Refinery and tunnel brigades keep asking us for a radio-controlled tracked firefighting robot, so that nobody has to hold a big jet under a roof that may fall. Its monitor has to throw 8,000 L/min. There's no pump or tank on board: the crew lays four hoses with 63 mm BS 336 instantaneous couplings and gives us 10 bar at the robot. The jet should aim anywhere from 5° to 80° above level and sweep to both sides while the machine stands still. The operator may be 800 m away and out of sight.

It must do at least 2.5 km/h, climb 25° with 500 kg of kit on its back, cross rubble and charged hoses, and drag wreckage with 20 kN on a rope at the front. I want four hours on a charge at an average draw of 2.2 kW, from the 48 V chargers our depots already have. It lives outdoors in the wet and works close to the fire, so IP65 for whatever holds the electrics. People standing next to it must be able to stop it, as well as the operator. Fitters need to be able to change any large unit inside without cutting it open.

To fit gates and the trailer it can be 2.4 m long, 1.5 m wide and 1.75 m high when stowed, and 1,100 kg without the kit. We expect to sell 24 a year. Parts and labour should stay under €80,000 each, or the smaller brigades drop out. How it's made and who supplies what is up to you.

---

**What the water and the hill ask for**

- Jet: 8,000 L/min is 133 kg/s. At 7 bar it leaves at 37 m/s, so it pushes back with 133 × 37 = 5 kN. That leaves 3 bar for losses on board.
- Slope: I expect about 1,240 kg, plus 500 kg of kit. On 25° that needs 1,740 × 9.81 × sin 25° = 7.2 kN of track pull.
- Rope: 20 kN at the nose, more than the robot's own weight of 12 kN.

**Decisions**

1. **A 150 mm waterway down the middle.** Four inlets feed a welded manifold at the tail. One 159 × 4.5 mm pipe runs forward between the drives and turns up to the monitor. The water passes five elbows at 7.5 m/s, which costs about 0.4 bar at 0.3 velocity heads each. A 100 mm bore would run at 17 m/s and lose about 2.2 bar there, most of what we have. The pipe is stainless 316, with bought elbows and DN150 PN16 flanges.

2. **A looped monitor whose jet line crosses both axes.** A plain side outlet is shorter, but puts the jet one elbow radius off the pan axis: 5 kN × 0.152 m = 760 N m to hold. The loop brings the jet back over the axis, so the drives carry only weight and friction. Nozzle, barrel and water, about 40 kg at 0.5 m, ask 200 N m of the tilt axis.

3. **The same worm drive on both axes.** A 12 N m gearmotor turns a 64-tooth bronze wheel: 12 × 64 × 0.42 efficiency gives about 320 N m. The worm's 4.4° lead locks itself, so there is no brake, and a 13 mm hexagon turns it by hand. Two slim crossed roller bearings carry each swivel. One housing pattern serves pan and tilt.

4. **Thrust goes into the hull, not the deck.** The monitor's base sits on a 16 mm stainless pedestal, carried by two bulkheads, and four M16 bolts clamp it onto an O-ring.

5. **The whole deck lifts.** The battery is 580 mm wide and would not pass the 284 × 364 mm service hatch. With four bolts and two latches undone, the deck swings up 46° on rear hinges with monitor, fenders and mast on it. Two 3,400 N gas springs bear its weight and lock when fully out. A switch under each deck bolt blocks driving until all four are home.

6. **Motors lengthwise, beside the water pipe.** Set across the hull, the reducer (190 mm) and the motor with brake and encoder (299 mm) need 489 mm a side; there is 370 mm from the hull's outer face to the centre line. Helical-bevel reducers turn the motors forward. On the slope each sprocket needs 7.2 kN / 2 × 0.1135 m = 410 N m, and about 45 N m more for rolling at 5 % of weight. The drive is rated at 540 N m. The brake holds 32 × 45 = 1,440 N m.

7. **Sprung wheels.** Rigid wheels are cheaper, but over a kerb one pair would carry its whole side. Eight 140 mm arms swing 16°, about 39 mm of wheel travel, on bought die springs with rubber stops. The aluminium wheels are pressed 0.05 mm onto steel axles. Aluminium outgrows steel by about 0.00036 mm per degree on 30 mm, so the press lasts to about 160 °C.

8. **A steel hull.** Aluminium would be lighter, but it loses strength sooner near a fire and costs more to buy and weld. At €80,000 and 24 a year I take steel, 6 mm for the hull and 4 mm for the deck, with S355 for the deck and the hull's sides. The weight also holds the robot down against its jet.

9. **The winch pulls on the nose.** Its cradle bolts through the bumper into 12 mm backing plates, and struts lead the pull from there to the hull.

10. **One stop loop.** The receiver's stop relay and five buttons on the machine are in series. They alone feed the main contactor, the pan and tilt relay and the nozzle drive, so opening the loop cuts all motion whatever the processor does. The right fender's button shares the lamps' cable, so it is wired first in the loop, next to the supply: a short to the lamps' 24 V in that cable can then bypass this button alone. That is still one too many, so it must get a cable of its own.

11. **Seeing and keeping cool.** Six cameras on a mast serve the operator. Two spray heads at the nose and a sprinkler under the cameras take water from the monitor's foot.

**How 24 a year are made**

- Hull, deck, fenders, skirts, mast: laser-cut and folded steel, welded and powder coated. No press tools.
- Beams, outriggers, straight pipes, stop collars: sawn stock.
- Manifold: cut plates and two folded half shells.
- Shafts, axles, hubs, drive housings: turned, with bearing seats ground.
- Swivel housings: sand-cast A356, 48 a year from one pattern, then milled.
- Worm wheels: turned bronze, teeth profiled with ball mills.
- Barrel, nozzle body, sleeve and baffle: turned aluminium, painted outside.
- Bought: tracks, motors, reducers, brakes, battery, winch, radio, cameras, lamps, gas springs, couplings.

**Building it and getting back in**

1. Weld and coat the hull.
2. Build each track frame on the bench with its arms, springs and wheels; bolt it on.
3. Fit reducers and motors from above, then output housings and sprockets from outside.
4. Slide the idlers back, fit the tracks, set the tension, secure its screws with thread lock, add the skirts.
5. Lower in the water main, bolt on the manifold, pressure test.
6. Fit the battery, controllers and looms.
7. Lower the deck with its gas springs empty; pin, bolt and latch it.
8. Add pipes, fenders, monitor, nozzle, mast and winch; raise the deck and charge the springs.

Cables to the deck pass the hinge in a slack loop, so nothing is unplugged to open it.

**Against the brief**

- 8,000 L/min: to be tested. The nozzle's 3,850 mm² ring suits 7 bar; losses through the inlet flaps and the added water valve are the unknowns.
- Hose couplings: met, four 63 mm inlets.
- 10 bar supply: to be tested, for strength and leaks.
- 5° to 80°: met. The range is −7° to 90° ahead; beyond 20° of pan the controller keeps the jet at least 3° up, over the fenders.
- Sweep to both sides: met, but unevenly, 90° left and 35° right. Further right, the pan motor would hit the mast.
- 800 m: to be tested; the radio is rated for 1,000 m. The video transmitter has no stated range yet: its maker must give one, or we choose another.
- 2.5 km/h: met, 66.7 rpm × 12 teeth × 59.4 mm = 2.85 km/h.
- 25° with 500 kg: met on torque. Grip, which must reach 0.47, and the loaded deck are to be tested.
- Rubble and hoses: to be tested.
- 20 kN pull: missed on a full drum. 880 N m gives 20 kN at 44 mm rope radius but 15 kN at 57.5 mm. The rear tow eyes must be chained for a full pull. Before release, add a snatch block: with the rope doubled back to the nose, each part carries 10 kN, at half the speed. On the bare drum the winch can put 20 kN into each, so the anchor there must bear 20 kN, and the rear eyes with their chains 40 kN; both have to be worked out.
- Four hours: not shown. Nominal capacity gives 9.6 kWh / 2.2 kW = 4.4 h, but cold, ageing and reserve can eat the spare 9 %. If the maker can't assure 8.8 kWh of use, the battery must grow.
- 48 V charging: open. The nominal voltage agrees, but the buyer must tell us the chargers' end voltage, which has to suit lithium iron phosphate and the 58 V socket, and their current, which must suit the socket's 25 A fuse. That fuse makes a full charge take at least 8 hours, and the fit of the depots' plugs is to be checked.
- IP65: to be tested. The deck's foam seal is squeezed 30 %, but I estimate only 18 % by the inlet recess, where the deck lifts. Hose-test there first. The nose stop button's back is in the open under the bumper, so the buttons must be of a type that is sealed at the back too. Winch, monitor motors, nozzle actuator, headlamps and all other electrics outside the hull that have no rating in the parts list must be ordered to IP65.
- Heat: to be tested.
- Stopping from beside it: met with five buttons, except that a cable fault can disable the right fender's until it is wired separately. Two are on the inner side of the left fender, one on its console and one near its tail, and are reached from the tail or over that fender; alone they would leave the right side and the nose without. So each fender has one on its outer side, and the bumper has one on top. These three sit in collars of 60 mm tube that stand 6 mm above their heads and keep slabs and large stones from pressing them.
- Access to large units: met, through the raised deck; where a drive needs a straight lift, the deck unpins and comes off.
- Size: met, 2.11 × 1.36 × 1.57 m over hook, lamp guards and video antenna.
- 1,100 kg: missed, about 1,240 kg estimated with the winch. Shedding 140 kg costs money and hold against the jet, so the buyer must answer before release: can the trailer take 1,240 kg plus the parts still to be added?
- 24 a year: not shown until the shop hours are worked out. The casting pattern is the only dedicated form tool, provided that a track maker already has a mould for the 59.4 mm pitch.
- €80,000: not costed; parts prices and labour hours have to be added up first. Folded steel, the shared swivel and bought drives, pipe fittings and tracks serve it.

Two more hazards stay open. With the jet abeam on level ground, weight gives 12.2 kN × 0.51 m = 6.2 kN m against 5 × 0.93 = 4.7 kN m, a factor of 1.3, and it needs 0.41 of grip. Full flow across a slope or on slippery paving can tip it or push it away, and the operator may be out of sight. A two-axis sensor beside the radio receiver gives the controller the hull's lean. Before release, fit a motorised valve between deck and monitor, above the branches to the cooling sprays, and a sensor for sliding, so that the jet is held to what lean and footing can bear. The valve's room, limits and closing time, and how sliding is sensed, have to be worked out and tested; the valve adds pressure loss, and weight that the deck's gas springs must be checked for. And the drives' 1,100 N m peak exceeds the reducers' 600 N m rating, so the controllers hold the torque to 600 N m, still above the slope's 410 + 45 = 455 N m; whether the reducers bear the brake's 1,440 N m in a sudden stop is to be checked. If not, fit a weaker brake: the slope asks only 410 / 45 = 9 N m of it. None of the additions called for before release is in the model yet: it still lacks the snatch block and its anchor at the nose, the motorised water valve, the sensor for sliding, and the right stop button's separate cable.

design.py (build123d, millimetres) builds the pieces and their assembly, and ends with product, the parts list, where each made piece names the folder of its shop programs. Part 1 of 6:

FILE: design.py
"""Tracked firefighting robot with an 8,000 L/min monitor.

The robot is laid out with x forward, y to its left and z up; STAND turns it into the shop's frame.
"""

import math
from collections import defaultdict

from build123d import *


X, Y, Z = Vector(1, 0, 0), Vector(0, 1, 0), Vector(0, 0, 1)
STAND = Rot(0, 0, -90)
SIDES = {"left": 1, "right": -1}
CLEAR = {3: 3.4, 4: 4.5, 5: 5.5, 6: 6.6, 8: 9, 10: 11, 12: 13.5, 16: 17.5, 20: 22}
PITCH = {3: 0.5, 4: 0.7, 5: 0.8, 6: 1, 8: 1.25, 10: 1.5, 12: 1.75, 16: 2, 20: 2.5}
PILOT = {4: 6, 5: 7, 8: 10.5, 12: 14.8}  # holes for DIN 929 weld nuts
SKIN, SHEET, PANEL, TAPPED_SHEET, WALL, PLATE = 2, 3, 4, 5, 6, 10
LEAD_IN = 0.8

# Hull and deck
HULL_Y, HULL_FRONT, HULL_REAR, HULL_FLOOR, HULL_TOP = 370, 728, -800, 240, 637
HULL_LINE = [(HULL_REAR, HULL_TOP), (HULL_REAR, 302), (-745, HULL_FLOOR), (490, HULL_FLOOR), (HULL_FRONT, 425), (HULL_FRONT, HULL_TOP)]
HULL_BEND, RIM_WIDTH, RIB_T = 8, 30, 12
DECK_FOAM, HATCH_FOAM = (20, 10), (15, 9)  # width and free height, squeezed to 7 and 6
RECESS_X, RECESS_Y = -712, 160
DECK, DECK_Y, DECK_FRONT, DECK_REAR, DECK_LIP = 654, 381, 736, -806, 600
BULKHEAD_X, BULKHEAD_TOP, PEDESTAL_T = 158, 618, 16
PEDESTAL_BOLTS = [(a * 124, b * y) for a in (1, -1) for b in (1, -1) for y in (122, 157)]
BASE, BASE_Z, DECK_BOLTS = (210, 380), BULKHEAD_TOP + PEDESTAL_T, [(a * 75, b * 145) for a in (1, -1) for b in (1, -1)]  # the monitor's base under the deck
BASE_GROOVE, DECK_HOLE = (167.6, 181, 3.9), 180
DECK_BOLT, WEDGE_WASHER, INSERT_THREAD, INSERT_LENGTH = 50, (17, 25.4, 3.4), (22, 1.5), 20
SENSOR_THREAD, SENSING_GAP = (12, 1), 2  # every inductive switch is assured to 3.2 on any metal
SWITCH_RAIL_TOP, BILGE_PROBE_X = 580, 136
BEAM, BEAM_Y, BEAM_XS, REAR_BEAM_X = (40, 50, 3), 215, (-700, 170), -635
HULL_DRAINS, LIMBER_R = [(-650, 0), (330, 0)], 15
PLATE_TOP = DECK + PANEL
REAR_PLATE_BOLTS = [(-745, s * y) for s in (1, -1) for y in (30, 90, 210, 270, 330)] + [(-260, s * 300) for s in (1, -1)]
CARRIER_BOLTS = [(x, 305) for x in (400, 520, 640)]
BUMPER_Y, BUMPER_LINE = 345, [(HULL_FRONT, 582), (845, 582), (845, 438), (761, 370)]
BUMPER_X = BUMPER_LINE[1][0]
CRADLE_Z, CRADLE_BOLTS, BACKING_T = 351, [(s * 152, z) for s in (1, -1) for z in (548, 500, 458)], 12
BACKING, BACKING_ZS = BUMPER_X - SHEET - BACKING_T, (444, 568)
REAR_EYE_Y, SHELF_Z = 322, 447
HINGE_X, HINGE_Y, HINGE_Z, HEEL_SWING = -832, 318, 549, 48
HINGE_BOLTS, HINGE_FOOT_BOLTS = [(s * 30, z) for s in (1, -1) for z in (484, 514)], [(-826, s * 30) for s in (1, -1)]
HINGE_BACKING_YS = (240, 376)
PIN_D, PIN_GRIP, PIN_HOLE, FORK, BLADE_T, HINGE_LUG_T = 12, 30, 12.3, 29, 12, 8  # ISO 7379 shoulder screws carry the deck and its gas springs
STRUT_X, STRUT_Y, STRUT_LUG, STRUT_FOOT, STRUT_BOLT = -555, 140, (40, 24), (60, 44, 12), 18
STRUT_ZS = (HULL_FLOOR + WALL + STRUT_FOOT[2] + STRUT_LUG[1], DECK - PANEL - STRUT_LUG[1])
STRUT_OPEN, STRUT_STROKE, STRUT_FORCE = 538, 200, 3400  # for a deck of 280 kg with all on it
STRUT_ARMS = [Vector(STRUT_X - HINGE_X, z - HINGE_Z) for z in STRUT_ZS]
STRUT_COSINE = (sum(arm.length ** 2 for arm in STRUT_ARMS) - STRUT_OPEN ** 2) / (2 * math.prod(arm.length for arm in STRUT_ARMS))
DECK_SWING = round(math.degrees(math.acos(STRUT_COSINE)) - STRUT_ARMS[0].get_angle(STRUT_ARMS[1]), 2)  # the springs run right out, and lock, 2 degrees short of the heels
SPANNER_AT = (-150, 150)
LATCH_Y, LATCH_BOLTS, KEEPER_Z, LATCH_THROW, BAIL_SWING = 317, (616, 634), 584, 8, 15
LATCH_PAD = 6
HANDLE_X, HANDLE_Y, HANDLE_Z, HANDLE_D = 790, 122, 620, 28
GLAND_PLATE_BOLTS, WINCH_GLANDS = [(y, z) for y in (-58, 58) for z in (520, 570)] + [(-19, 570), (19, 570)], [(y, 548) for y in (-34, 0, 34)]
LID_Y, LID_TOP, LID_BOLTS = 232, 755, [(x, s * 246) for x in (260, 450, 640) for s in (1, -1)]
HATCH_X, HATCH_OPENING, HATCH_SCREW, HATCH_TOP = 542, (284, 364), (166, 206), DECK + WALL + TAPPED_SHEET  # under the lid
CLIP_X, CLIP_FOOT = 620, 28
HATCH_SCREWS = [(HATCH_X + a * x, b * y) for a in (1, -1) for b in (1, -1) for x, y in (HATCH_SCREW, (HATCH_SCREW[0], 69), (CLIP_X - HATCH_X, HATCH_SCREW[1]))]

# Running gear
TRACK_Y, TRACK_WIDTH, CARCASS, TREAD, LUGS, LUG_HEIGHT = 510, 230, 12, 18, 68, 28
CORD = 3.5  # the cords lie so far under the running face; there track and sprocket share a pitch of 59.4
WHEEL_R, WHEEL_IN, WHEEL_OUT, WHEEL_RECESS, WHEEL_RIM, ROLLER_R = 110, 59, 95, 5, 14, 62
WHEEL_WEB, WHEEL_PRESS = 12, 0.05  # on a steel axle the press lasts to 160 C
AXLE_Z = WHEEL_R + CARCASS + TREAD
STATIONS = [(530, 1, 12), (237, 1, 12), (-303, -1, 12), (-727, -1, 2)]  # x of the wheel; 1 for a leading arm, -1 for a trailing one; its droop
IDLER, SPROCKET, ROLLER = (750, 432), (-650, 432), (-101, 480)
ARM, ARM_WIDTH, ARM_SWING, HUB_R, PIVOT_D, BUSH_D = 140, 60, 16, 42, 20, 26
SEAT, SEAT_ANGLE, BUFFER_R, BUFFER_RISE = (62, 58), 155, 18, 15
SPRING_D, SPRING_BORE, SPRING_FREE, SPRING_FITTED = 63, 38, 152, 146  # ISO 10243 die springs
REBOUND_PIN = (-46, 24)  # over the arm's tail
FRAME_GAP, FRAME_T = 68.5, 8
THRUST_SHIM, PIN_SHIM = 1, 3  # each is chosen to suit the welded frame: 0 to 2 beside each bush, 0 to 5 under each circlip
OUTRIGGER_XS, OUTRIGGER_Z, OUTRIGGER = (296, -331), 340, (60, 80, 5)
FOOT_T, FOOT_BOLTS = 12, [(a * 52, b * 45) for a in (1, -1) for b in (1, -1)]
SLIDER_TAIL, SLIDER_HEIGHT, SLIDER_WIDTH, SLIDER_PIN, RAIL_XS, RAIL_GAP = 250, 52, 66, -160, (530, 648), 53
IDLER_STROKE, IDLER_SET_BACK, TENSION_X, TENSION_SCREW = 45, 38, 188, 180  # the screw backs off 100: the spring's 60 of preload, then the set-back
IDLER_SPRING_D, IDLER_WIRE, IDLER_COILS, IDLER_FITTED, IDLER_FREE, PLUNGER_FLANGE = 50, 7.5, 13, 160, 220, 12  # 1.9 kN, for 1.2 kN in the track; it passes between the rails
PLUNGER_D, PLUNGER_PILOT, PILOT_HOLE = 33, (16, 66), (17, 70)  # diameter and length
SKIRT_Y, SKIRT_RISE, SKIRT_CENTRE, SKIRT_BOLT_Z = 627, 16, (15, 321), 25
SKIRT_EDGE, SKIRT_WINDOW = [(516, -156), (668, 55), (606, 156)], [(477, -108), (520, -46), (425, 108)]
TEETH, STUD_R, DISC_Y, DISC_T, STAR_Y, STAR_T = 12, 98, 74, 8, 27, 25
WHEEL_BEARING, SMALL_BEARING, RING_PRESS = (30, 62, 16), (20, 47, 14), 0.02  # 6206 and 6204, in N7 seats

# Track drive, measured outward from the hull's side
DRIVE_D, HOUSING_D, HOUSING_PCD, HOUSING_FLANGE, HULL_SEAL, SEAL_GROOVE = 50, 120, 200, 16, 222, 2.3
CUP_D, CUP_WIDTH, TAPER_WIDTH, CUP_BACKS = 90, 17, 21.75, (-15, 13)  # 30210
COLLAR_D, HUB_START, HUB_END, SHAFT_IN, QUILL_IN, QUILL_OUT = 60, 52, 124, -186, -190, -44
DRIVE_CLIP, DRIVE_CLIP_GROOVE = (47, 60, 2), 2.15  # DIN 471
DRIVE_KEY, DRIVE_KEY_ZS = (14, 9, 56), (87, -140)  # DIN 6885
MOTOR_FACE, MOTOR_IN, MOTOR_LENGTH, MOTOR_BOLTS, BRAKE_LENGTH, DRIVE_RATIO = 130, -120, 220, 66, 55, 45

# Waterway: DN150 PN16 flanges, EN 1092-1
PIPE_D, PIPE_WALL, ELBOW_R = 159, 4.5, 152
FLANGE_D, FLANGE_T, FLANGE_PCD, RAISED_D, RAISED, GASKET_GAP, GASKET_T = 285, 21, 240, 212, 3, 2, 2.5
MANIFOLD_FACE, MANIFOLD_BOLTS = 10, [(a * 113, b * 113) for a in (1, -1) for b in (1, -1)]
MAIN_Z, PAN_X, FLANGE_Z = 445, 8, 730
MANIFOLD, MANIFOLD_R, MANIFOLD_BACK, MANIFOLD_SHELL, MANIFOLD_FRONT, MANIFOLD_WALL, MANIFOLD_EDGE = 280, 50, 40, 94, 20, 8, 10
INLETS, DRAIN, SOCKET_RISE, INLET_RELIEF = [(a * 78, b * 78) for a in (1, -1) for b in (1, -1)], (0, -112), 10, -9
INLET_THREAD, DRAIN_THREAD = (75.2, 2.309), (33.25, 2.309)  # G2 1/2, G1
BRANCH_Z, BRANCH_D, BRANCH_HOLE, BRANCH_BEND, BRANCH_START, BRANCH_ANGLES = 676, 25, 26, 60, 165, (45, -45, 180)
SPRAY, SPRINKLER = (765, 178, 700), (-283, 1338)

# Monitor swivel, measured along its axis from the loop's pipe end
SWIVEL_LENGTH, SWIVEL_D, SWIVEL_BORE, CASE_TOP, CASE_BOTTOM, CHAMBER_D = 76, 230, 138, -12, -72, 202
RACE, RACE_ZS, RACE_CLIP, SHIM = (160, 186, 13), (-66, -29), (157.4, 168, 1.6), 0.5
CAP_FLOOR, SPIGOT_END, NOSE_D, NOSE_END, SEAL_Z = -10, -11.5, 144, -21.5, -17.5  # the seal is radial, so end play does not change its squeeze
NOSE_BORE, NOSE_GLAND = NOSE_D + 0.5, NOSE_D + 5  # the nose runs 0.25 clear all round, and its seats let it stray by 0.15 at most
RACE_SEAT, SPIGOT_SEAT, WHEEL_BORE = RACE[1] - 2 * RING_PRESS, RACE[0] - 0.05, RACE[0] + 0.05
CAP_SCREWS = [(108, a) for a in range(9, 360, 18) if abs(a - 180) > 30]
MODULE, WHEEL_TEETH, WORM_D, WORM_X, WORM_Z, WORM_THREAD, BACKLASH = 3, 64, 39.5, -116, -41, 35, 0.25
LEAD_ANGLE = math.degrees(math.asin(MODULE / WORM_D))
WORM_LEAD = math.pi * MODULE / math.cos(math.radians(LEAD_ANGLE))
CASE_END, CASE_R, CASE_RIB, EAR, EAR_T, CAST_DRAFT = 100, 33, 54, 46, 8, 2
COVER_BOSS, COVER_BORE, WORM_SEAL, WORM_HEXAGON = (46, 16), 30, (20, 35, 7), 13
SWIVEL_KEY, SWIVEL_KEYSEAT, WORM_KEY, WORM_KEY_Z = (10, 8, 22), (10, 8, 32.2), (5, 5, 20), 120  # DIN 6885
BOX_SCREWS, SENSOR_R, SENSOR_ANGLES, SENSOR_DROP, SENSOR_LENGTH = (30, 70), 131, (129, 144), 20, 100
SENSORS, SENSOR_SCREWS = ([(r, angle) for angle in SENSOR_ANGLES] for r in (SENSOR_R, 104))
PAN_RANGE, DOG_LEAD, LIMIT_DOG = (-35, 90), 2, (20, 12)  # further to the right the pan motor would meet the mast
DOG_ANGLES = [angle + end - math.copysign(DOG_LEAD / 2, end) for angle, end in zip(SENSOR_ANGLES, PAN_RANGE)]  # a dog covers its switch's whole face over the last DOG_LEAD degrees
LOOP_Z, LOOP_LEAN, TILT = 995, 45, 5.5
TILT_RANGE = (-7 - TILT, 90 - TILT)  # any lower, the sleeve would meet the lid
STOP_ANGLE, STOP_BESIDE, STOP_T, STOP_DOG = 315, 19, 12, (30, 113)  # the block's place under the housing, and from it to a dog that it meets; a dog's width and reach
STOP_SCREWS = [(104, STOP_ANGLE + s * 5.5) for s in (1, -1)]
TILT_X = PAN_X + 2 * ELBOW_R * math.cos(math.radians(LOOP_LEAN))
TILT_Z = LOOP_Z + ELBOW_R - 2 * ELBOW_R * math.sin(math.radians(LOOP_LEAN))

# Nozzle, measured along the jet from the tilt axis
OUTLET_D, OUTLET_PCD, OUTLET_FACE, OUTLET_SCREWS = 196, 180, 168, 16
BARREL_THREAD, BARREL_END, NOZZLE_THREAD, SPIDER_T, VANES = 372, 400, (160, 3), 15, 6
COLLAR, BODY_D, BODY_END, BODY_RINGS = (206, 360, 430), 184, 715, (590, 610)
BODY_SLIDE, BODY_GROOVE = BODY_D - 0.15, BODY_D - 6.6
SPANNER_HOLE, SPANNER_Z, SPANNER_ANGLES = 12, 382, range(45, 360, 90)
LEVEL, LEVEL_AT, LEVEL_SCREW = (54, 20, 14), (-112, 212), 18  # the inclination sensor under the barrel
SLEEVE_START, SLEEVE_END, SLEEVE_D, SLEEVE_STROKE, FOG_TEETH = 438, 765, 254, 60, 40
BAFFLE_START, BAFFLE_END, BAFFLE_FLATS, BAFFLE_FLAT_ANGLES, STEM_D = 700, 742, 75, range(30, 360, 90), 24
ACTUATOR_R, ACTUATOR_EYES, CLEVIS_FLATS, CLEVIS, CLEVIS_SEAT = 152, (402, 668), (100, 115), (40, 44), 41
CLEVIS_SLOT, CLEVIS_FLOOR, CLEVIS_ROUND, CLEVIS_SCREW, ACTUATOR_EYE = 22, 10, 12, 11, 21.9  # the bolts draw the forks shut on the eyes

# Fenders, measured from their middle; a station is (x, outer side, top, top of the side)
FENDER_X, FENDER_IN, FENDER_CHAMFER, FENDER_WAIST = -45, 392, 23, 688
FENDER_STATIONS = [(190, 646, 808, 796), (235, 632, 808, 796), (270, 632, 808, 796), (400, 632, 830, 805), (455, 632, 830, 805), (535, 662, 830, 805)]
MID_Y, MID_TOP, NOOK_Y, POD_Y, POD_TOP = *FENDER_STATIONS[0][1:3], FENDER_STATIONS[1][1], *FENDER_STATIONS[-1][1:3]
MOUTH = (757, 797)
LAMP_X, LAMP_Y, LAMP_Z, LAMP_SCREWS = 722, 527, 744, [(a * 101, b * 42) for a in (1, -1) for b in (1, -1)]
OUTER_FLASHERS, INNER_FLASHERS = [(s * x, y) for s in (1, -1) for x, y in ((85, MID_Y), (650, POD_Y))], (650, 385, -385, -650)
FLASHER_SCREW, FLASHER_T, GUARD_T, LEDS = 56, 13, 1.5, [(x, y) for x in (-39, -13, 13, 39) for y in (-21, 21)]
MARKER_X, MARKER_Z, MARKER_SCREW, GROUND_SCREW = 310, 766, 55, 46
BOSS_TOP, BOSS_EDGE = 735, (652, 723)
POD_HATCH_X, POD_HATCH_SCREWS = 560, [(x, y) for x in (-125, 0, 125) for y in (-71, 71)]
MID_HATCH_SCREWS = [(s * x, y) for s in (1, -1) for x, y in ((50, 432), (150, 432), (50, 603), (150, 603), (232, 560))]
ROOF_SCREWS, FENDER_DRAINS = [(s * x, y) for s in (1, -1) for x, y in ((28, 302), (90, 364))], [(s * 250, 470) for s in (1, -1)]
POD_HATCH, PANEL_SIZE = (276, 162), (136, 114)
POD_OPENING, MID_OPENING, PANEL_OPENING = (220, 116), (-190, 450, 190, 585), (104, 80)
SEAL_T, SEAL_GAP = 2, 1.6  # rubber under hatches and panels, free and squeezed
FENDER_BOLTS = [(s * x, y) for s in (1, -1) for x, y in ((480, 482), (560, 572), (640, 482))]
CONSOLE_X, CONSOLE_Y, CONSOLE_Z, PANEL_SCREWS = 30, 280, 728, [(a * 60, b * 49) for a in (1, 0, -1) for b in (1, -1)]
ISOLATOR_SCREW, STOP_AT, SOCKET_AT, PILOT_LAMPS = 40, (-22, 5), (28, 0), {"Green": (-42, 30), "Red": (42, 30)}
TAIL_STOP = (-518, FENDER_IN, 764)  # on the left fender, within reach from between the tracks
SIDE_STOP, NOSE_STOP = (-419, NOOK_Y, 750), (800, -240, BUMPER_LINE[0][1])  # on the outer side of each fender, and on top of the bumper
STOP_COLLAR = (60.3, 54.5, 42)  # outside, bore and height; the button's head is 36 high
ANTENNA_REACH, ANTENNA_Z = 60, 28

# Mast
MAST_X, POST_BACK, POST_FRONT, POST_Y, POST_TOP = -285, -362, -272, 57, 1050
POST_BOLTS = [(x, s * 75) for x in (-365, -275) for s in (1, -1)]
SHROUD_LINE = [(-232, 949), (-232, 1314), (-339, 1314), (-427, 1269), (-427, 1010), (-278, 923)]
SHROUD_BOLTS, SHROUD_TOP = [(-331, 1028), (-296, 1006), (-331, 974), (-296, 952)], SHROUD_LINE[1][1]
SHROUD_FLOOR_SCREWS, POST_GUSSET_X = [(-405, 1016), (-380, 1001)], -348
RODS = [(a * 36, b * 38) for a in (1, -1) for b in (1, -1)]
HEAD_X, HEAD_Y, HEAD_FLOOR, HOOD_Z, CAMERA_Z = 75, 82, 1438, 1514, 1472
CAMERAS = [((s * HEAD_X, y), s * X) for s in (1, -1) for y in (42, -42)] + [((0, s * HEAD_Y), s * Y) for s in (1, -1)]
CAMERA_THREAD, WHIP_AT, MAST_CABLE = (24, 0.75), (-103, -60), (-325, 0)
ROD_D, ROD_LENGTH = 10, HEAD_FLOOR - SKIN - SHROUD_TOP
CAMERA_HUB, WHIP_LEAD_Z, MAST_HOLE = (36, 44, 30, 0, 0, 1), HOOD_Z - 17, 15
WHIP_HOLE = 7

# Winch
WINCH_X, WINCH_Z, DRUM_HALF, WINCH_BOLTS = 975, 442, 62, [(a * 45, b * 76) for a in (1, -1) for b in (1, -1)]
WINCH_TERMINALS = {"Red": (-14, -192), "Yellow": (-32, -150), "Black": (4, -150)}
CRADLE_FRONT, HOOK_BAR, HOOK_SLOT = 1055, 16, (42, 20)  # the hook is stowed round the bar that a slot leaves at the cradle's edge
HOOK_PIN, HOOK_T, HOOK_BOWL, CLEVIS_HALF, ROPE_D, ROPE_ANGLE, ROPE_EYE = Vector(1108, 30, 361), 14, 69.2, 7, 8, 245, 85

# Electrics: bought cases as (length, width, height, x, y, sockets on top)
SHELF_TOP, TRAY_TOP, RAIL_T = 474, 304, 12
BATTERY, BATTERY_X, BATTERY_BOLTS = (290, 580, 320), 330, [(a * 110, b * 313) for a in (1, -1) for b in (1, -1)]
BATTERY_FOOT, TERMINAL_X, TERMINAL_YS, SOCKET_HEIGHT = 6, 90, (200, 120, -120), 10
CONTROLLER = (200, 140, 70, PAN_X, 262, 10)
SHELF_UNITS = {"Converter": (140, 110, 40, 600, 283, 3), "Fuse block": (160, 64, 40, 598, 192, 9), "Fuse and relay box": (160, 44, 40, 598, 134, 5),
               "Contactor": (80, 64, 62, 600, 76, 3), "Radio receiver": (130, 70, 40, 600, -285, 3), "Video transmitter": (110, 46, 28, 600, -220, 2)}
SIREN, DISTRIBUTOR = (70, 110, 70, 300, 0, 0), (80, 80, 30, 0, 520, 1)
BOX, BOX_AT, BOX_WALL, BOX_FLOOR, BOSS_RISE = (140, 196, 68), (616, -76), 10, 5, 7
BOX_FEET, BOX_LID_SCREWS = [(0, s * 108) for s in (1, -1)], [(a * 64, b * 92) for a in (1, -1) for b in (1, -1)]
BOX_LEADS = ("receiver", "right lamps", "body probe", "monitor", "stop button", "left lamps", "air probe", "supply", "coils", "siren", "winch")  # the power leads come in by the upper row
BOX_PORTS = {lead: (15 * k - 75, 28 + 26 * (k % 2)) for k, lead in enumerate(BOX_LEADS)}  # y, z: a gland for each cable
BOARD, BOARD_SCREWS = (110, 160, 1.6), [(a * 49, b * 74) for a in (1, -1) for b in (1, -1)]
BOARD_SOCKETS = {"24 V in": (-47, 54, 11.5), "left lamps": (-47, 14, 11.5), "stop loop": (-47, -11, 9), "right lamps": (-47, -33, 11.5),  # x, y, top
                 "CAN": (-47, -54, 9), "siren, winch, coils": (-26, 44, 9), "monitor signals": (46, -32, 9), "probes": (46, 8, 9)}
BODY_PROBE, AIR_PROBE, BREATHER = (512, -255), (-90, 545), (345, 130)
LEAN_AT, STOP_GLAND = (706, -300), (-240, 545)  # the hull's lean sensor on the shelf; the nose stop button's gland in the hull's front
GLANDS = {12: (6.5, 14, 19), 16: (10, 20, 22), 20: (12, 24, 26), 25: (17, 29, 30)}  # by thread: bore, flats, height
DECK_GLANDS = {"monitor signals": (-188, -130, 20), "monitor power": (-188, -164, 20), "video": (*MAST_CABLE, 20), "siren": (300, 100, 20),  # x, y, thread
               "isolator in": (FENDER_X + 20, -302, 25), "isolator out": (FENDER_X - 20, -302, 25), "right lamps": (FENDER_X + 48, -326, 20),
               "antenna": (FENDER_X - 48, -326, 16), "left lamps": (FENDER_X + 48, 326, 20), "stop button": (FENDER_X - 48, 326, 20), "charging": (FENDER_X, 302, 20)}
JUNCTION, JUNCTION_FLOOR, JUNCTION_TOP = (72, 44), -32, 46  # width and depth
JUNCTION_GLANDS = {"signals": (20, JUNCTION_FLOOR, 12, 16), "power": (0, JUNCTION_FLOOR, 31, 16), "pan": (-20, JUNCTION_FLOOR, 12, 16),  # x, y, z, thread: a gland for each cable
                   "first limit": (24, JUNCTION_FLOOR, 34, 12), "second limit": (-24, JUNCTION_FLOOR, 34, 12),
                   "tilt": (22, JUNCTION_TOP, 22, 16), "level": (-1, JUNCTION_TOP, 22, 12), "nozzle": (-23, JUNCTION_TOP, 22, 12)}


# ---------------------------------------------------------------- drawing aids

def place(origin=(0, 0, 0), up=Z, ahead=None):
    """A location with its z along up and its x toward ahead."""
    up = Vector(up).normalized()
    ahead = Vector(ahead) if ahead else X if abs(up.X) < 0.9 else Y
    return Plane(Vector(origin), ahead - up * ahead.dot(up), up).location


def polar(r, angle, z=0):
    return Vector(r * math.cos(math.radians(angle)), r * math.sin(math.radians(angle)), z)


def ring_of(pcd, count, z=0, first=0):
    return [polar(pcd / 2, first + k * 360 / count, z) for k in range(count)]


def neighbours(points):
    return zip(points[-1:] + points[:-1], points, points[1:] + points[:1])


def outline(corners, plane=Plane.XY, radius=0):
    """A flat face through the corners (u, v) or (u, v, radius)."""
    corners, edges, ends = list(corners), [], []
    if facing([Vector(corner[:2]) for corner in corners]).Z < 0:
        corners.reverse()
    for before, here, after in neighbours(corners):
        p, r = Vector(here[:2]), here[2] if len(here) > 2 else radius
        a, b = (Vector(before[:2]) - p).normalized(), (Vector(after[:2]) - p).normalized()
        half = math.radians(a.get_angle(b)) / 2
        ends.append((p + a * r / math.tan(half), p + b * r / math.tan(half)))
        if r:
            edges.append(Edge.make_three_point_arc(ends[-1][0], p + (a + b).normalized() * (r / math.sin(half) - r), ends[-1][1]))
    edges += [Edge.make_line(a[1], b[0]) for _, a, b in neighbours(ends) if (a[1] - b[0]).length > 1e-6]
    return plane * Face(Wire.combine(edges)[0])


def rectangle(u0, v0, u1, v1, plane=Plane.XY, radius=0):
    return outline([(u0, v0), (u1, v0), (u1, v1), (u0, v1)], plane, radius)


def centred(width, height, plane=Plane.XY, radius=0, at=(0, 0)):
    return rectangle(at[0] - width / 2, at[1] - height / 2, at[0] + width / 2, at[1] + height / 2, plane, radius)


def both_sides(half):
    """Corners on the +v side, completed by their mirror images."""
    return half + [(u, -v, *r) for u, v, *r in reversed(half)]


def half_section(*corners):
    """The face for a revolve about z; a corner is (diameter, z) or (diameter, z, chamfer)."""
    points = []
    for before, here, after in neighbours([(Vector(d / 2, 0, z), *c) for d, z, *c in corners]):
        points += [here[0] + (other[0] - here[0]).normalized() * here[1] for other in (before, after)] if here[1:] else [here[0]]
    return Face(Wire.make_polygon(points))


def rounds(d, spots, out, length, mode=Mode.ADD):
    """Cylinders that stand on the spots and rise along out."""
    with Locations(*[place(spot, out) for spot in spots]):
        Cylinder(d / 2, length, align=(Align.CENTER, Align.CENTER, Align.MIN), mode=mode)


def holes(d, spots, out, depth):
    """Holes with their mouths at the spots, in a face that looks along out."""
    rounds(d, spots, -out, depth, Mode.SUBTRACT)


def lead_in(d, spot, out):
    """Chamfers the mouth of a bore."""
    with Locations(place(spot, -out)):
        Cone(d / 2 + LEAD_IN, d / 2, LEAD_IN, align=(Align.CENTER, Align.CENTER, Align.MIN), mode=Mode.SUBTRACT)


def hexagon(across_flats, z):
    return outline([tuple(p)[:2] for p in ring_of(across_flats / math.cos(math.pi / 6), 6)], Plane.XY.offset(z))


def box_tube(section, length):
    width, height, wall = section
    with BuildPart() as tube:
        extrude(centred(width, height, radius=2 * wall), length)
        extrude(centred(width - 2 * wall, height - 2 * wall, radius=wall), length, mode=Mode.SUBTRACT)
    return tube.part


def inset(points, steps, normal=Z):
    """A counter-clockwise polygon with each side moved inward by its step."""
    steps = steps if isinstance(steps, list) else [steps] * len(points)
    moved = []
    for k, (before, here, after) in enumerate(neighbours([Vector(p) for p in points])):
        a, b = (here - before).normalized(), (after - here).normalized()
        moved.append(here + (b * steps[k - 1] - a * steps[k]) / a.cross(b).dot(normal) * (1 if steps[k - 1] or steps[k] else 0))
    return moved


def facing(points):
    return sum((a.cross(b) for _, a, b in neighbours(points)), Vector()).normalized()


def folded(facets, t, out, radius=None, trim=0.0):
    """Sheet of thickness t, laid on flat facets. The first facet carries it on the side out; each further one is
    bent off the first before it that shares an edge. Other shared edges become weld seams; trim shortens free edges."""
    radius = radius or t
    facets = [[Vector(p) for p in facet] for facet in facets]
    if facing(facets[0]).dot(out) < 0:
        facets[0].reverse()
    sides = lambda facet: [(a, b) for _, a, b in neighbours(facet)]
    steps, bends = [[trim] * len(facet) for facet in facets], []
    for j in range(1, len(facets)):
        if any(side in sides(facets[i]) for i in range(j) for side in sides(facets[j])):
            facets[j].reverse()
        shared = [(i, sides(facets[i]).index((b, a)), n) for i in range(j) for n, (a, b) in enumerate(sides(facets[j])) if (b, a) in sides(facets[i])]
        for i, m, n in shared[1:]:
            steps[i][m] = steps[j][n] = 0.25
        i, m, n = shared[0]
        a, b = sides(facets[i])[m]
        turn = facing(facets[i]).cross(facing(facets[j])).dot(b - a)
        angle = math.copysign(facing(facets[i]).get_angle(facing(facets[j])), turn)
        reach = radius if angle > 0 else -radius - t
        steps[i][m] = steps[j][n] = reach * math.tan(math.radians(angle) / 2)
        bends.append((i, m, j, n, angle, reach))
    flats = [inset(facet, step, facing(facet)) for facet, step in zip(facets, steps)]
    solids = [Solid.extrude(Face(Wire.make_polygon(flat)), facing(facet) * t) for flat, facet in zip(flats, facets)]
    folds = {(i, m) for i, m, *_ in bends} | {(j, n) for _, _, j, n, *_ in bends}
    for i, m, j, n, angle, reach in bends:
        (a, b), (c, d), up = sides(flats[i])[m], sides(flats[j])[n], facing(facets[i])
        along = (b - a).normalized()
        relief = [t * ((i, (m + k) % len(flats[i])) in folds) for k in (-1, 1)]
        p, q = a + along * max(relief[0], (d - a).dot(along)), a + along * min((b - a).length - relief[1], (c - a).dot(along))
        edge = Face(Wire.make_polygon([p, q, q + up * t, p + up * t]))
        solids.append(Solid.revolve(edge, abs(angle), Axis(a - up * reach, along * math.copysign(1, angle))))
    return solids[0].fuse(*solids[1:]).clean() if bends else solids[0]


def across(line, y0, y1):
    """The facets of a strip that follows a line (x, z) between two widths."""
    return [[(x0, y0, z0), (x1, y0, z1), (x1, y1, z1), (x0, y1, z0)] for (x0, z0), (x1, z1) in zip(line, line[1:])]


def tray(floor, rim):
    return [floor] + [[a, b, d, c] for (_, a, b), (_, c, d) in zip(neighbours(floor), neighbours(rim))]


def keyseat(key, d, z):
    """Cuts the seat of a parallel key into the +x side of a shaft."""
    width, height, length = key
    extrude(centred(width, length, Plane.YZ.offset(d / 2 - 0.6 * height), width / 2, (0, z)), height, mode=Mode.SUBTRACT)


def keyway_top(key, d):
    return round(d / 2 + 0.4 * key[1] + 0.2, 1)


def keyway(key, d, z0, z1):
    """Cuts the keyway into the +x side of a hub's bore."""
    extrude(rectangle(0, -key[0] / 2, keyway_top(key, d), key[0] / 2, Plane.XY.offset(z0)), z1 - z0, mode=Mode.SUBTRACT)


def unit_screws(unit):
    length, _, _, x, y, _ = unit
    return [(x + s * (length / 2 + 10), y) for s in (1, -1)]


def unit_sockets(unit, z):
    """In one row, or staggered in two where they would crowd."""
    length, width, height, x, y, count = unit
    stagger = width / 4 * (20 * count > length)
    return [Vector(x + (length - stagger) * ((k + 0.5) / count - 0.5), y + stagger * (-1) ** k, z + height) for k in range(count)]


# ---------------------------------------------------------------- hull

def make_hull_floor():
    half = HULL_Y - WALL
    with BuildPart() as floor:
        add(folded(across(HULL_LINE, -half, half), WALL, X, HULL_BEND))
        extrude(rectangle(HULL_REAR - 1, -RECESS_Y, RECESS_X, RECESS_Y), HULL_TOP, mode=Mode.SUBTRACT)
        holes(CLEAR[10], [(HULL_REAR, s * HINGE_Y + dy, z) for s in (1, -1) for dy, z in HINGE_BOLTS], -X, WALL)
        holes(CLEAR[10], [(STRUT_X + a * STRUT_BOLT, b * STRUT_Y, HULL_FLOOR) for a in (1, -1) for b in (1, -1)], -Z, WALL)
        holes(20, [(*p, HULL_FLOOR) for p in HULL_DRAINS], -Z, WALL)
        holes(5, [(HULL_FRONT, y, z) for y, z in (*GLAND_PLATE_BOLTS, AIR_PROBE)], X, WALL)
        holes(28, [(HULL_FRONT, y, z) for y, z in WINCH_GLANDS], X, WALL)
        holes(16, [(HULL_FRONT, *STOP_GLAND)], X, WALL)
    return floor.part


def make_hull_side():
    x, z = SPROCKET
    with BuildPart() as side:
        corners = [HULL_LINE[0], *[(*p, HULL_BEND + WALL) for p in HULL_LINE[1:-1]], HULL_LINE[-1]]
        extrude(outline(corners, Plane.XZ), WALL / 2, both=True)
        holes(HOUSING_D + 0.5, [(x, WALL / 2, z)], Y, WALL)
        holes(CLEAR[12], [(x + p.X, WALL / 2, z + p.Y) for p in ring_of(HOUSING_PCD, 8, first=22.5)], Y, WALL)
        holes(CLEAR[12], [(x + dx, WALL / 2, OUTRIGGER_Z + dz) for x in OUTRIGGER_XS for dx, dz in FOOT_BOLTS], Y, WALL)
    return side.part


def make_hull_rib():
    """It backs the hull's side behind an outrigger; its foot is notched over the battery's rail."""
    height = HULL_TOP - HULL_FLOOR - WALL
    with BuildPart() as rib:
        extrude(outline([(0, 0), (-18, 0), (-18, RAIL_T + 2, 1), (-RIM_WIDTH, RAIL_T + 2), (-RIM_WIDTH, height), (0, height)], Plane.YZ), RIB_T / 2, both=True)
    return rib.part


def make_floor_rib():
    """A pair of them takes the gas springs' thrust to the hull's sides."""
    with BuildPart() as rib:
        extrude(rectangle(WALL - HULL_Y, 0, HULL_Y - WALL, 50, Plane.YZ), WALL / 2, both=True)
        holes(2 * LIMBER_R, [(WALL / 2, 0, 0)], X, WALL)
    return rib.part


def make_inlet_wall():
    floor, back, knee = HULL_FLOOR + WALL, HULL_REAR + WALL, 312
    with BuildPart() as wall:
        web = [(RECESS_X, y, z) for y, z in ((-RECESS_Y, floor), (RECESS_Y, floor), (RECESS_Y, HULL_TOP), (-RECESS_Y, HULL_TOP))]
        cheek = [(RECESS_X, floor), (-738, floor), (back, knee), (back, HULL_TOP), (RECESS_X, HULL_TOP)]
        add(folded([web, *[[(x, s * RECESS_Y, z) for x, z in cheek] for s in (1, -1)]], WALL, X, HULL_BEND))
        holes(RAISED_D + 3, [(RECESS_X, 0, MAIN_Z)], -X, WALL)
        holes(CLEAR[12], [(RECESS_X, y, MAIN_Z + z) for y, z in MANIFOLD_BOLTS], -X, WALL)
        for p in ring_of(1, 8, first=22.5):
            notch = Plane((RECESS_X, 0, MAIN_Z), (0, p.X, p.Y), X)
            extrude(rectangle(0, -CLEAR[20] / 2, (FLANGE_PCD + CLEAR[20]) / 2, CLEAR[20] / 2, notch, CLEAR[20] / 2), WALL, mode=Mode.SUBTRACT)
    return wall.part


RIM_EDGE = both_sides([(HULL_FRONT, HULL_Y), (HULL_REAR, HULL_Y), (HULL_REAR, RECESS_Y), (RECESS_X, RECESS_Y)])
RIM_WINDOW = [tuple(p)[:2] for p in inset(RIM_EDGE, RIM_WIDTH)]


def make_hull_rim():
    with BuildPart() as rim:
        extrude(outline(RIM_EDGE, radius=3), WALL)
        extrude(outline(RIM_WINDOW, radius=10), WALL, mode=Mode.SUBTRACT)
    return rim.part


def make_deck_gasket():
    with BuildPart() as gasket:
        extrude(outline([tuple(p)[:2] for p in inset(RIM_EDGE, 4)]), DECK_FOAM[1])
        extrude(outline([tuple(p)[:2] for p in inset(RIM_EDGE, 4 + DECK_FOAM[0])]), DECK_FOAM[1], mode=Mode.SUBTRACT)
    return gasket.part


def make_bulkhead():
    half, floor, shoulder, slot = HULL_Y - WALL, HULL_FLOOR + WALL, 574, 90
    with BuildPart() as bulkhead:
        web = [(-half, floor), (half, floor), (half, shoulder), (185, shoulder), (180, BULKHEAD_TOP), (-180, BULKHEAD_TOP), (-185, shoulder), (-half, shoulder)]
        top = across([(BULKHEAD_X, BULKHEAD_TOP), (BULKHEAD_X - 56, BULKHEAD_TOP)], -180, 180)
        add(folded([[(BULKHEAD_X, y, z) for y, z in web], *top], WALL, -X, HULL_BEND))
        extrude(outline([(-slot, 350, slot), (slot, 350, slot), (slot, DECK), (-slot, DECK)], Plane.YZ), BULKHEAD_X + 1, mode=Mode.SUBTRACT)
        for s in (1, -1):
            extrude(centred(170, 195, Plane.YZ, 30, (s * 245, 443)), BULKHEAD_X + 1, mode=Mode.SUBTRACT)
        holes(2 * LIMBER_R, [(BULKHEAD_X, 0, floor)], X, WALL)
        holes(PILOT[12], [(x, y, BULKHEAD_TOP) for x, y in PEDESTAL_BOLTS if x > 0], Z, WALL)
    return bulkhead.part


def make_battery_rail():
    with BuildPart() as rail:
        extrude(centred(BATTERY[0], 60, radius=6), RAIL_T)
        holes(10, [(x, 0, RAIL_T) for x, y in BATTERY_BOLTS if y > 0], Z, RAIL_T)
    return rail.part


def make_controller_tray():
    with BuildPart() as plate:
        extrude(centred(2 * (BULKHEAD_X - WALL), 2 * (HULL_Y - WALL - CONTROLLER[4]), radius=6), -TAPPED_SHEET)
        holes(5, [(x - PAN_X, 0, 0) for x, _ in unit_screws(CONTROLLER)], Z, TAPPED_SHEET)
        holes(SENSOR_THREAD[0], [(BILGE_PROBE_X, 0, 0)], Z, TAPPED_SHEET)
    return plate.part


def make_switch_rail():
    """It spans the bulkheads under two of the deck's bolts, and holds a switch under each."""
    with BuildPart() as rail:
        extrude(centred(2 * (BULKHEAD_X - WALL), 30), -TAPPED_SHEET)
        holes(SENSOR_THREAD[0], [(x, 0, 0) for x, y in DECK_BOLTS if y > 0], Z, TAPPED_SHEET)
    return rail.part


BOLT_SWITCH_FACE = DECK + WEDGE_WASHER[2] - DECK_BOLT - SENSING_GAP
BOLT_SWITCH_LENGTH, BILGE_PROBE_HEAD = 50, 14


def make_bolt_switch():
    """It senses the bolt's tip only within the last turn."""
    with BuildPart() as switch:
        rounds(SENSOR_THREAD[0], [(0, 0, BOLT_SWITCH_FACE - SWITCH_RAIL_TOP)], -Z, BOLT_SWITCH_LENGTH)
        extrude(hexagon(17, 0), 4)
    return switch.part


def make_bilge_probe():
    """Its tip stands 10 above the hull's floor."""
    tip = HULL_FLOOR + WALL + 10 - TRAY_TOP
    with BuildPart() as probe:
        revolve(half_section((0, tip), (10, tip + 5), (10, -10), (SENSOR_THREAD[0], -10), (SENSOR_THREAD[0], BILGE_PROBE_HEAD), (0, BILGE_PROBE_HEAD)), Axis.Z)
        extrude(hexagon(17, 0), 6)
    return probe.part


def make_equipment_shelf():
    half = HULL_Y - WALL
    with BuildPart() as shelf:
        add(folded(across([(HULL_FRONT - WALL, 0), (492, 0), (492, -35)], -half, half), TAPPED_SHEET, -Z))
        spots = [p for unit in SHELF_UNITS.values() for p in unit_screws(unit)] + [(BOX_AT[0] + x, BOX_AT[1] + y) for x, y in BOX_FEET]
        holes(5, [(x, y, 0) for x, y in (*spots, BODY_PROBE)], Z, TAPPED_SHEET)
        holes(4, [(LEAN_AT[0], LEAN_AT[1] + s * LEVEL_SCREW, 0) for s in (1, -1)], Z, TAPPED_SHEET)
    return shelf.part


def make_rear_tow_eye():
    with BuildPart() as eye:
        corners = [(HULL_REAR, 310), (-828, 310, 8), (-972, 419, 8), (-972, 459, 8), (-940, 491, 8), (-890, 491, 8), (-850, SHELF_Z), (HULL_REAR, SHELF_Z)]
        extrude(outline(corners, Plane.XZ), PLATE / 2, both=True)
        holes(52, [(-918, PLATE / 2, 442)], Y, PLATE)
        holes(11, [(x, PLATE / 2, z) for x in (-842, -866) for z in (366, 390)], Y, PLATE)
    return eye.part


SHELF_Y, SHELF_HALF, SHELF_DEPTH = RECESS_Y + 102, 100, 42


def make_rear_shelf():
    """The right one lies upside down."""
    with BuildPart() as shelf:
        extrude(outline(both_sides([(0, SHELF_HALF), (-SHELF_DEPTH, SHELF_HALF, 8)])), WALL / 2, both=True)
        holes(CLEAR[8], [(x - HULL_REAR, HINGE_Y + y - SHELF_Y, WALL / 2) for x, y in HINGE_FOOT_BOLTS], Z, WALL)
    return shelf.part


def make_shelf_gusset():
    with BuildPart() as gusset:
        extrude(outline([(0, 0), (8 - SHELF_DEPTH, 0), (8 - SHELF_DEPTH, -14), (-8, -55), (0, -55)], Plane.XZ), WALL / 2, both=True)
    return gusset.part


def make_vent_plate():
    with BuildPart() as plate:
        extrude(centred(2 * RECESS_Y, 52, Plane.YZ), SHEET)
        holes(15, [(SHEET, 26 * k, z) for k in range(-5, 6) for z in (-12, 12)], X, SHEET)
    return plate.part


def make_low_tow_eye():
    (x0, z0), (x1, z1) = HULL_LINE[3:5]
    on_nose = lambda x: (x, z0 + (x - x0) * (z1 - z0) / (x1 - x0))
    with BuildPart() as eye:
        extrude(outline([on_nose(520), (671, 266, 10), (700, 297, 10), on_nose(700)], Plane.XZ), PLATE / 2, both=True)
        holes(44, [(656, PLATE / 2, 312)], Y, PLATE)
        extrude(outline([(568, 280), (615, 280), (608, 312)], Plane.XZ, 5), PLATE, both=True, mode=Mode.SUBTRACT)
    return eye.part


def make_bumper():
    (_, top), _, knee, end = BUMPER_LINE
    columns = [48 * (k + 0.5) for k in range(-7, 7)]
    slope = (Vector(end[0], 0, end[1]) - Vector(knee[0], 0, knee[1])).normalized()
    with BuildPart() as bumper:
        add(folded(across(BUMPER_LINE, -BUMPER_Y, BUMPER_Y), SHEET, -Z))
        extrude(outline([(-130, top + 1), (-130, 572), (-110, 548), (110, 548), (130, 572), (130, top + 1)], Plane.YZ), BUMPER_X + 1, mode=Mode.SUBTRACT)
        for s in (1, -1):
            extrude(rectangle(HULL_FRONT - 1, s * 288, 785 + LATCH_PAD, s * (BUMPER_Y + 1), Plane.XY.offset(top)), -SHEET, mode=Mode.SUBTRACT)
        front = [(y, z) for y in columns for z in range(464, 557, 23) if not (abs(y) < 130 and z > 530) and not 110 < abs(y) < 190]
        holes(11, [(BUMPER_X, y, z) for y, z in front], X, SHEET)
        holes(CLEAR[12], [(BUMPER_X, y, z) for y, z in CRADLE_BOLTS], X, SHEET)
        holes(11, [Vector(knee[0], y, knee[1]) + slope * s for y in columns for s in (28, 56, 84)], slope.cross(Y), SHEET)
        holes(11, [(x, y, top) for x in (790, 815) for y in columns if 160 < abs(y) < 280 and y > NOSE_STOP[1] + 48], Z, SHEET)
        holes(22.3, [NOSE_STOP], Z, SHEET)
    return bumper.part


def make_bumper_cheek():
    (root, top), _, knee, end = BUMPER_LINE
    with BuildPart() as cheek:
        corners = [(root, top), (root, 430), (end[0] - 4, end[1] - 6, 6), (knee[0] + 4, knee[1] - 2), (916, 514, 6), (916, 553, 6), (887, top, 6)]
        extrude(outline(corners, Plane.XZ), PLATE / 2, both=True)
        holes(48, [(875, PLATE / 2, 532)], Y, PLATE)
        for window in ([(745, 564), (800, 564), (745, 515)], [(812, 552), (812, 500), (754, 500)]):
            extrude(outline(window, Plane.XZ, 5), PLATE, both=True, mode=Mode.SUBTRACT)
    return cheek.part


def make_cradle_backing():
    with BuildPart() as backing:
        extrude(rectangle(-20, BACKING_ZS[0], 20, BACKING_ZS[1], Plane.YZ, 3), BACKING_T)
        holes(12, [(BACKING_T, 0, z) for y, z in CRADLE_BOLTS if y > 0], X, BACKING_T)
    return backing.part


def make_winch_strut():
    """It leads the winch's pull from the backing plate to the hull's nose."""
    with BuildPart() as strut:
        extrude(rectangle(HULL_FRONT, BACKING_ZS[0], BACKING, BACKING_ZS[1], Plane.XZ), WALL / 2, both=True)
    return strut.part


def make_latch_keeper():
    with BuildPart() as keeper:
        extrude(outline([(0, -24), (6, -24), (22, 0, 3), (38, 0, 1), (40, -5, 1), (48, -5, 2), (48, 8, 3), (26, 14), (0, 14)], Plane.XZ), PLATE / 2, both=True)
    return keeper.part


def make_gland_plate():
    with BuildPart() as plate:
        extrude(rectangle(-66, 512, 66, 578, Plane.YZ, 6), PANEL)
        holes(5.5, [(PANEL, y, z) for y, z in GLAND_PLATE_BOLTS], X, PANEL)
        holes(20, [(PANEL, y, z) for y, z in WINCH_GLANDS], X, PANEL)
    return plate.part


BRACKET_BACK, BRACKET_FOOT, BRACKET_TOP = HULL_REAR - WALL, SHELF_Z + 2 * WALL, 572

def make_hinge_bracket():
    half, corner = 45, 10
    with BuildPart() as bracket:
        web = [(BRACKET_BACK, y, z) for z, y in both_sides([(BRACKET_FOOT, half), (BRACKET_TOP - corner, half), (BRACKET_TOP, half - corner)])]
        foot = across([(BRACKET_BACK, BRACKET_FOOT), (HULL_REAR - SHELF_DEPTH - 8, BRACKET_FOOT)], -half, half)
        add(folded([web, *foot], WALL, X, WALL))
        holes(CLEAR[10], [(BRACKET_BACK, y, z) for y, z in HINGE_BOLTS], -X, WALL)
        holes(CLEAR[8], [(*p, BRACKET_FOOT) for p in HINGE_FOOT_BOLTS], Z, WALL)
    return bracket.part


def make_hinge_blade():
    relief, nose = 8, HINGE_X - 20
    with BuildPart() as blade:
        corners = [(BRACKET_BACK, BRACKET_FOOT + relief), (BRACKET_BACK - relief, BRACKET_FOOT), (nose + 4, BRACKET_FOOT), (nose, BRACKET_TOP, 18), (BRACKET_BACK, BRACKET_TOP)]
        extrude(outline(corners, Plane.XZ), BLADE_T / 2, both=True)
        holes(PIN_HOLE, [(HINGE_X, BLADE_T / 2, HINGE_Z)], Y, BLADE_T)
    return blade.part


# ---------------------------------------------------------------- deck

DECK_M8 = REAR_PLATE_BOLTS + POST_BOLTS + [SPANNER_AT] + [(x, s * y) for x, y in CARRIER_BOLTS for s in (1, -1)]
DECK_M5 = LID_BOLTS + unit_screws(SIREN)


def make_deck():
    under, notch = DECK - PANEL, 113
    top = [(DECK_FRONT, -DECK_Y), (DECK_FRONT, DECK_Y), (DECK_REAR, DECK_Y), (DECK_REAR, -DECK_Y)]
    with BuildPart() as deck:
        add(folded(tray([(*p, under) for p in top], [(*p, DECK_LIP) for p in top]), PANEL, Z))
        extrude(rectangle(DECK_REAR - 10, -notch, -770, notch), DECK, mode=Mode.SUBTRACT)
        holes(DECK_HOLE, [(PAN_X, 0, DECK)], Z, PANEL)
        extrude(centred(*HATCH_OPENING, Plane.XY.offset(under), 10, (HATCH_X, 0)), PANEL, mode=Mode.SUBTRACT)
        holes(CLEAR[16], [(PAN_X + x, y, DECK) for x, y in DECK_BOLTS], Z, PANEL)
        holes(CLEAR[8], [(*p, DECK) for p in DECK_M8], Z, PANEL)
        holes(CLEAR[5], [(*p, DECK) for p in DECK_M5], Z, PANEL)
        for x, y, d in (*DECK_GLANDS.values(), (*BREATHER, 20)):
            holes(d, [(x, y, DECK)], Z, PANEL)
        holes(CLEAR[5], [(DECK_FRONT + PANEL, s * LATCH_Y, z) for s in (1, -1) for z in LATCH_BOLTS], X, PANEL)
    return deck.part


def make_deck_beam():
    return box_tube(BEAM, BEAM_XS[1] - BEAM_XS[0])


def make_cross_beam():
    return box_tube(BEAM, 2 * BEAM_Y - BEAM[0])


def make_deck_rib():
    """It caps the end of a beam and leads it out to the hinge."""
    width, height, _ = BEAM
    with BuildPart() as rib:
        extrude(outline([(-width, 0), (100, 0), (100, -20), (0, -height), (-width, -height)], Plane.YZ), PLATE / 2, both=True)
    return rib.part


def make_hinge_backing():
    """It doubles the deck's rear lip from inside, up to the bend, where the gas springs pull on the hinge lugs."""
    half = (HINGE_BACKING_YS[1] - HINGE_BACKING_YS[0]) / 2
    with BuildPart() as backing:
        extrude(rectangle(-half, DECK_LIP, half, DECK - 2 * PANEL, Plane.YZ, 3), PANEL)
    return backing.part


def make_strut_lug():
    (width, eye), r = STRUT_LUG, 16
    with BuildPart() as lug:
        extrude(outline([(-width / 2, 0), (width / 2, 0), (width / 2, eye + r, r), (-width / 2, eye + r, r)], Plane.XZ), WALL / 2, both=True)
        holes(PIN_HOLE, [(0, WALL / 2, eye)], Y, WALL)
    return lug.part


def make_strut_foot():
    length, width, t = STRUT_FOOT
    with BuildPart() as foot:
        extrude(centred(length, width, radius=5), t)
        holes(10, [(s * STRUT_BOLT, 0, t) for s in (1, -1)], Z, t)
    return foot.part


STRUT_EYE, STRUT_NECK, STRUT_ROD, STRUT_TUBE, STRUT_PISTON = (26, 16), 32, 20, 40, 20
STRUT_SHUT, STRUT_CYLINDER = STRUT_ZS[1] - STRUT_ZS[0], STRUT_NECK + STRUT_STROKE + STRUT_PISTON + 40
LOCK_TUBE, LOCK_DROP = (42, 45), 2  # bore and outside; how far short of the cylinder it ends when the spring is right out


def strut_eye(z, inward):
    d, t = STRUT_EYE
    extrude(centred(d, STRUT_NECK + d / 2, Plane.XZ, d / 2 - 1, (0, z + inward * (STRUT_NECK - d / 2) / 2 + inward)), t / 2, both=True)
    holes(PIN_D + 0.1, [(0, t / 2, z)], Y, t)


def make_gas_spring_tube():
    """z runs down from the upper eye."""
    end = STRUT_CYLINDER
    with BuildPart() as tube:
        revolve(half_section((0, STRUT_NECK), (STRUT_TUBE, STRUT_NECK, 2), (STRUT_TUBE, end, 2), (STRUT_ROD + 0.1, end), (STRUT_ROD + 0.1, end - 32), (STRUT_TUBE - 6, end - 32),
                             (STRUT_TUBE - 6, STRUT_NECK + 8), (0, STRUT_NECK + 8)), Axis.Z)
        strut_eye(0, 1)
    return tube.part


def make_gas_spring_rod():
    shut = STRUT_SHUT
    piston, bore = STRUT_NECK + 8 + shut - (STRUT_OPEN - STRUT_STROKE), STRUT_TUBE - 6.1
    with BuildPart() as rod:
        revolve(half_section((0, piston), (bore, piston), (bore, piston + STRUT_PISTON), (STRUT_ROD, piston + STRUT_PISTON), (STRUT_ROD, shut - STRUT_NECK),
                             (0, shut - STRUT_NECK)), Axis.Z)
        strut_eye(shut, -1)
    return rod.part


def make_gas_spring_lock():
    """It rides over the cylinder. When the spring is right out its leaf tips it under the cylinder's end, and it props the deck until it is pushed back in line."""
    (bore, outside), foot, seat = LOCK_TUBE, STRUT_SHUT - STRUT_NECK, STRUT_ROD - 0.04
    mouth = foot - (STRUT_OPEN - STRUT_NECK - STRUT_CYLINDER - LOCK_DROP)
    with BuildPart() as lock:
        revolve(half_section((bore, mouth), (outside, mouth), (outside, foot, 1), (seat, foot), (seat, foot - 5), (bore, foot - 5)), Axis.Z)
    return lock.part


def make_ratchet_spanner():
    """It turns the worms by hand."""
    with BuildPart() as spanner:
        extrude(rectangle(0, -8, 165, 8), 5)
        rounds(28, [(0, 0, 0), (165, 0, 0)], Z, 9)
        for x in (0, 165):
            extrude(Pos(x, 0, 0) * hexagon(WORM_HEXAGON + 0.2, 0), 9, mode=Mode.SUBTRACT)
    return spanner.part


def make_latch_backing():
    """It lies outside the deck's lip and the screws end within the lip, which then swings past the hull's rim with 6 to spare."""
    with BuildPart() as backing:
        extrude(rectangle(-16, LATCH_BOLTS[0] - 11, 16, LATCH_BOLTS[1] + 11, Plane.YZ, 3), LATCH_PAD)
        holes(5, [(LATCH_PAD, 0, z) for z in LATCH_BOLTS], X, LATCH_PAD)
    return backing.part


def hatch_outline(step):
    """The line of the hatch's screws, moved outward by a step."""
    return centred(2 * (HATCH_SCREW[0] + step), 2 * (HATCH_SCREW[1] + step), radius=max(step, 1), at=(HATCH_X, 0))


def make_hatch_coaming():
    """It stiffens the opening, and is the stop on which the hatch is screwed down; the deck closes its threads."""
    with BuildPart() as coaming:
        extrude(hatch_outline(10), WALL)
        extrude(hatch_outline(-8), WALL, mode=Mode.SUBTRACT)
        holes(5, [(*p, WALL) for p in HATCH_SCREWS], Z, WALL)
    return coaming.part


def make_service_hatch():
    """It covers the fuses, the contactor and the control box, and slides out forward under the spray pipes."""
    with BuildPart() as hatch:
        extrude(hatch_outline(10), -TAPPED_SHEET)
        holes(CLEAR[5], [(*p, 0) for p in HATCH_SCREWS], Z, TAPPED_SHEET)
    return hatch.part


def make_hatch_gasket():
    width, height = HATCH_FOAM
    with BuildPart() as gasket:
        extrude(centred(HATCH_OPENING[0] + 2 * width, HATCH_OPENING[1] + 2 * width), height)
        extrude(centred(*HATCH_OPENING), height, mode=Mode.SUBTRACT)
    return gasket.part


def hinge_lug(tail):
    root = DECK_REAR - PANEL
    with BuildPart() as lug:
        extrude(outline([(root, 634), (-832, 634, 4), (-850, 595, 10), *tail, (root - 6, 592), (root, DECK_LIP)], Plane.XZ), HINGE_LUG_T / 2, both=True)
        holes(PIN_HOLE, [(HINGE_X, HINGE_LUG_T / 2, HINGE_Z)], Y, HINGE_LUG_T)
    return lug.part


def make_hinge_lug():
    return hinge_lug([(-850, 532, 12), (-816, 532, 12)])


def make_hinge_stop_lug():
    """Its heel meets the bracket when the deck is hoisted without its gas springs."""
    heel = [Vector(HINGE_X, HINGE_Z) + Vector(BRACKET_BACK - HINGE_X - back, -drop).rotate(Axis.Z, -HEEL_SWING) for back, drop in ((18, 70), (0, 70), (0, 50))]
    return hinge_lug([(-850, 530, 10), *[(p.X, p.Y, 3) for p in heel], (-816, 536, 12)])


def make_handle_bracket():
    root, nose = DECK_FRONT + PANEL - HANDLE_X, HANDLE_D / 2 + 2
    with BuildPart() as bracket:
        extrude(outline([(root, -19), (nose, -nose, 14), (nose, nose, 14), (root, 24)], Plane.XZ), WALL / 2, both=True)
    return bracket.part


def make_handle():
    with BuildPart() as handle:
        revolve(half_section((HANDLE_D - 5, -HANDLE_Y), (HANDLE_D, -HANDLE_Y), (HANDLE_D, HANDLE_Y), (HANDLE_D - 5, HANDLE_Y)), Axis.Z)
    return handle.part


def make_rear_deck_plate():
    back, tab = DECK_REAR - 2 * PANEL, 30
    tabs = [s * y for s in (1, -1) for y in (145, 312)]
    edge = [(x, y + dy) for y in sorted(tabs, reverse=True) for x, dy in ((back + 12, tab + 6), (back, tab), (back, -tab), (back + 12, -tab - 6))]
    wing = [(-215, 385), (-440, 385), (-495, 498), (-560, 595), (-650, 595), (-715, 498), (-770, 385), (back + 12, 385)]
    top = wing + edge + [(x, -y) for x, y in reversed(wing)]
    flaps = [[(back, y + tab, DECK), (back, y - tab, DECK), (back, y - 22, DECK - 18), (back, y + 22, DECK - 18)] for y in tabs]
    with BuildPart() as plate:
        add(folded([[(*p, DECK) for p in top], *flaps], PANEL, Z))
        holes(CLEAR[8], [(*p, PLATE_TOP) for p in REAR_PLATE_BOLTS], Z, PANEL)
        holes(PILOT[8], [(FENDER_X + x, s * y, PLATE_TOP) for x, y in FENDER_BOLTS if x < 0 for s in (1, -1)], Z, PANEL)
        holes(CLEAR[8], [(*p, PLATE_TOP) for p in POST_BOLTS], Z, PANEL)
        holes(36, [(*MAST_CABLE, PLATE_TOP)], Z, PANEL)
        holes(22, [(x, 60 * k, PLATE_TOP) for x in range(-730, -300, 60) for k in range(-5, 6) if x < -420 or abs(k) > 1], Z, PANEL)
    return plate.part


def make_fender_carrier():
    with BuildPart() as carrier:
        extrude(outline([(340, 265), (690, 265), (690, 385), (625, 498), (560, 595), (470, 595), (405, 498), (340, 385)], radius=8), PANEL / 2, both=True)
        holes(CLEAR[8], [(*p, PANEL / 2) for p in CARRIER_BOLTS], Z, PANEL)
        holes(PILOT[8], [(FENDER_X + x, y, PANEL / 2) for x, y in FENDER_BOLTS if x > 0], Z, PANEL)
    return carrier.part
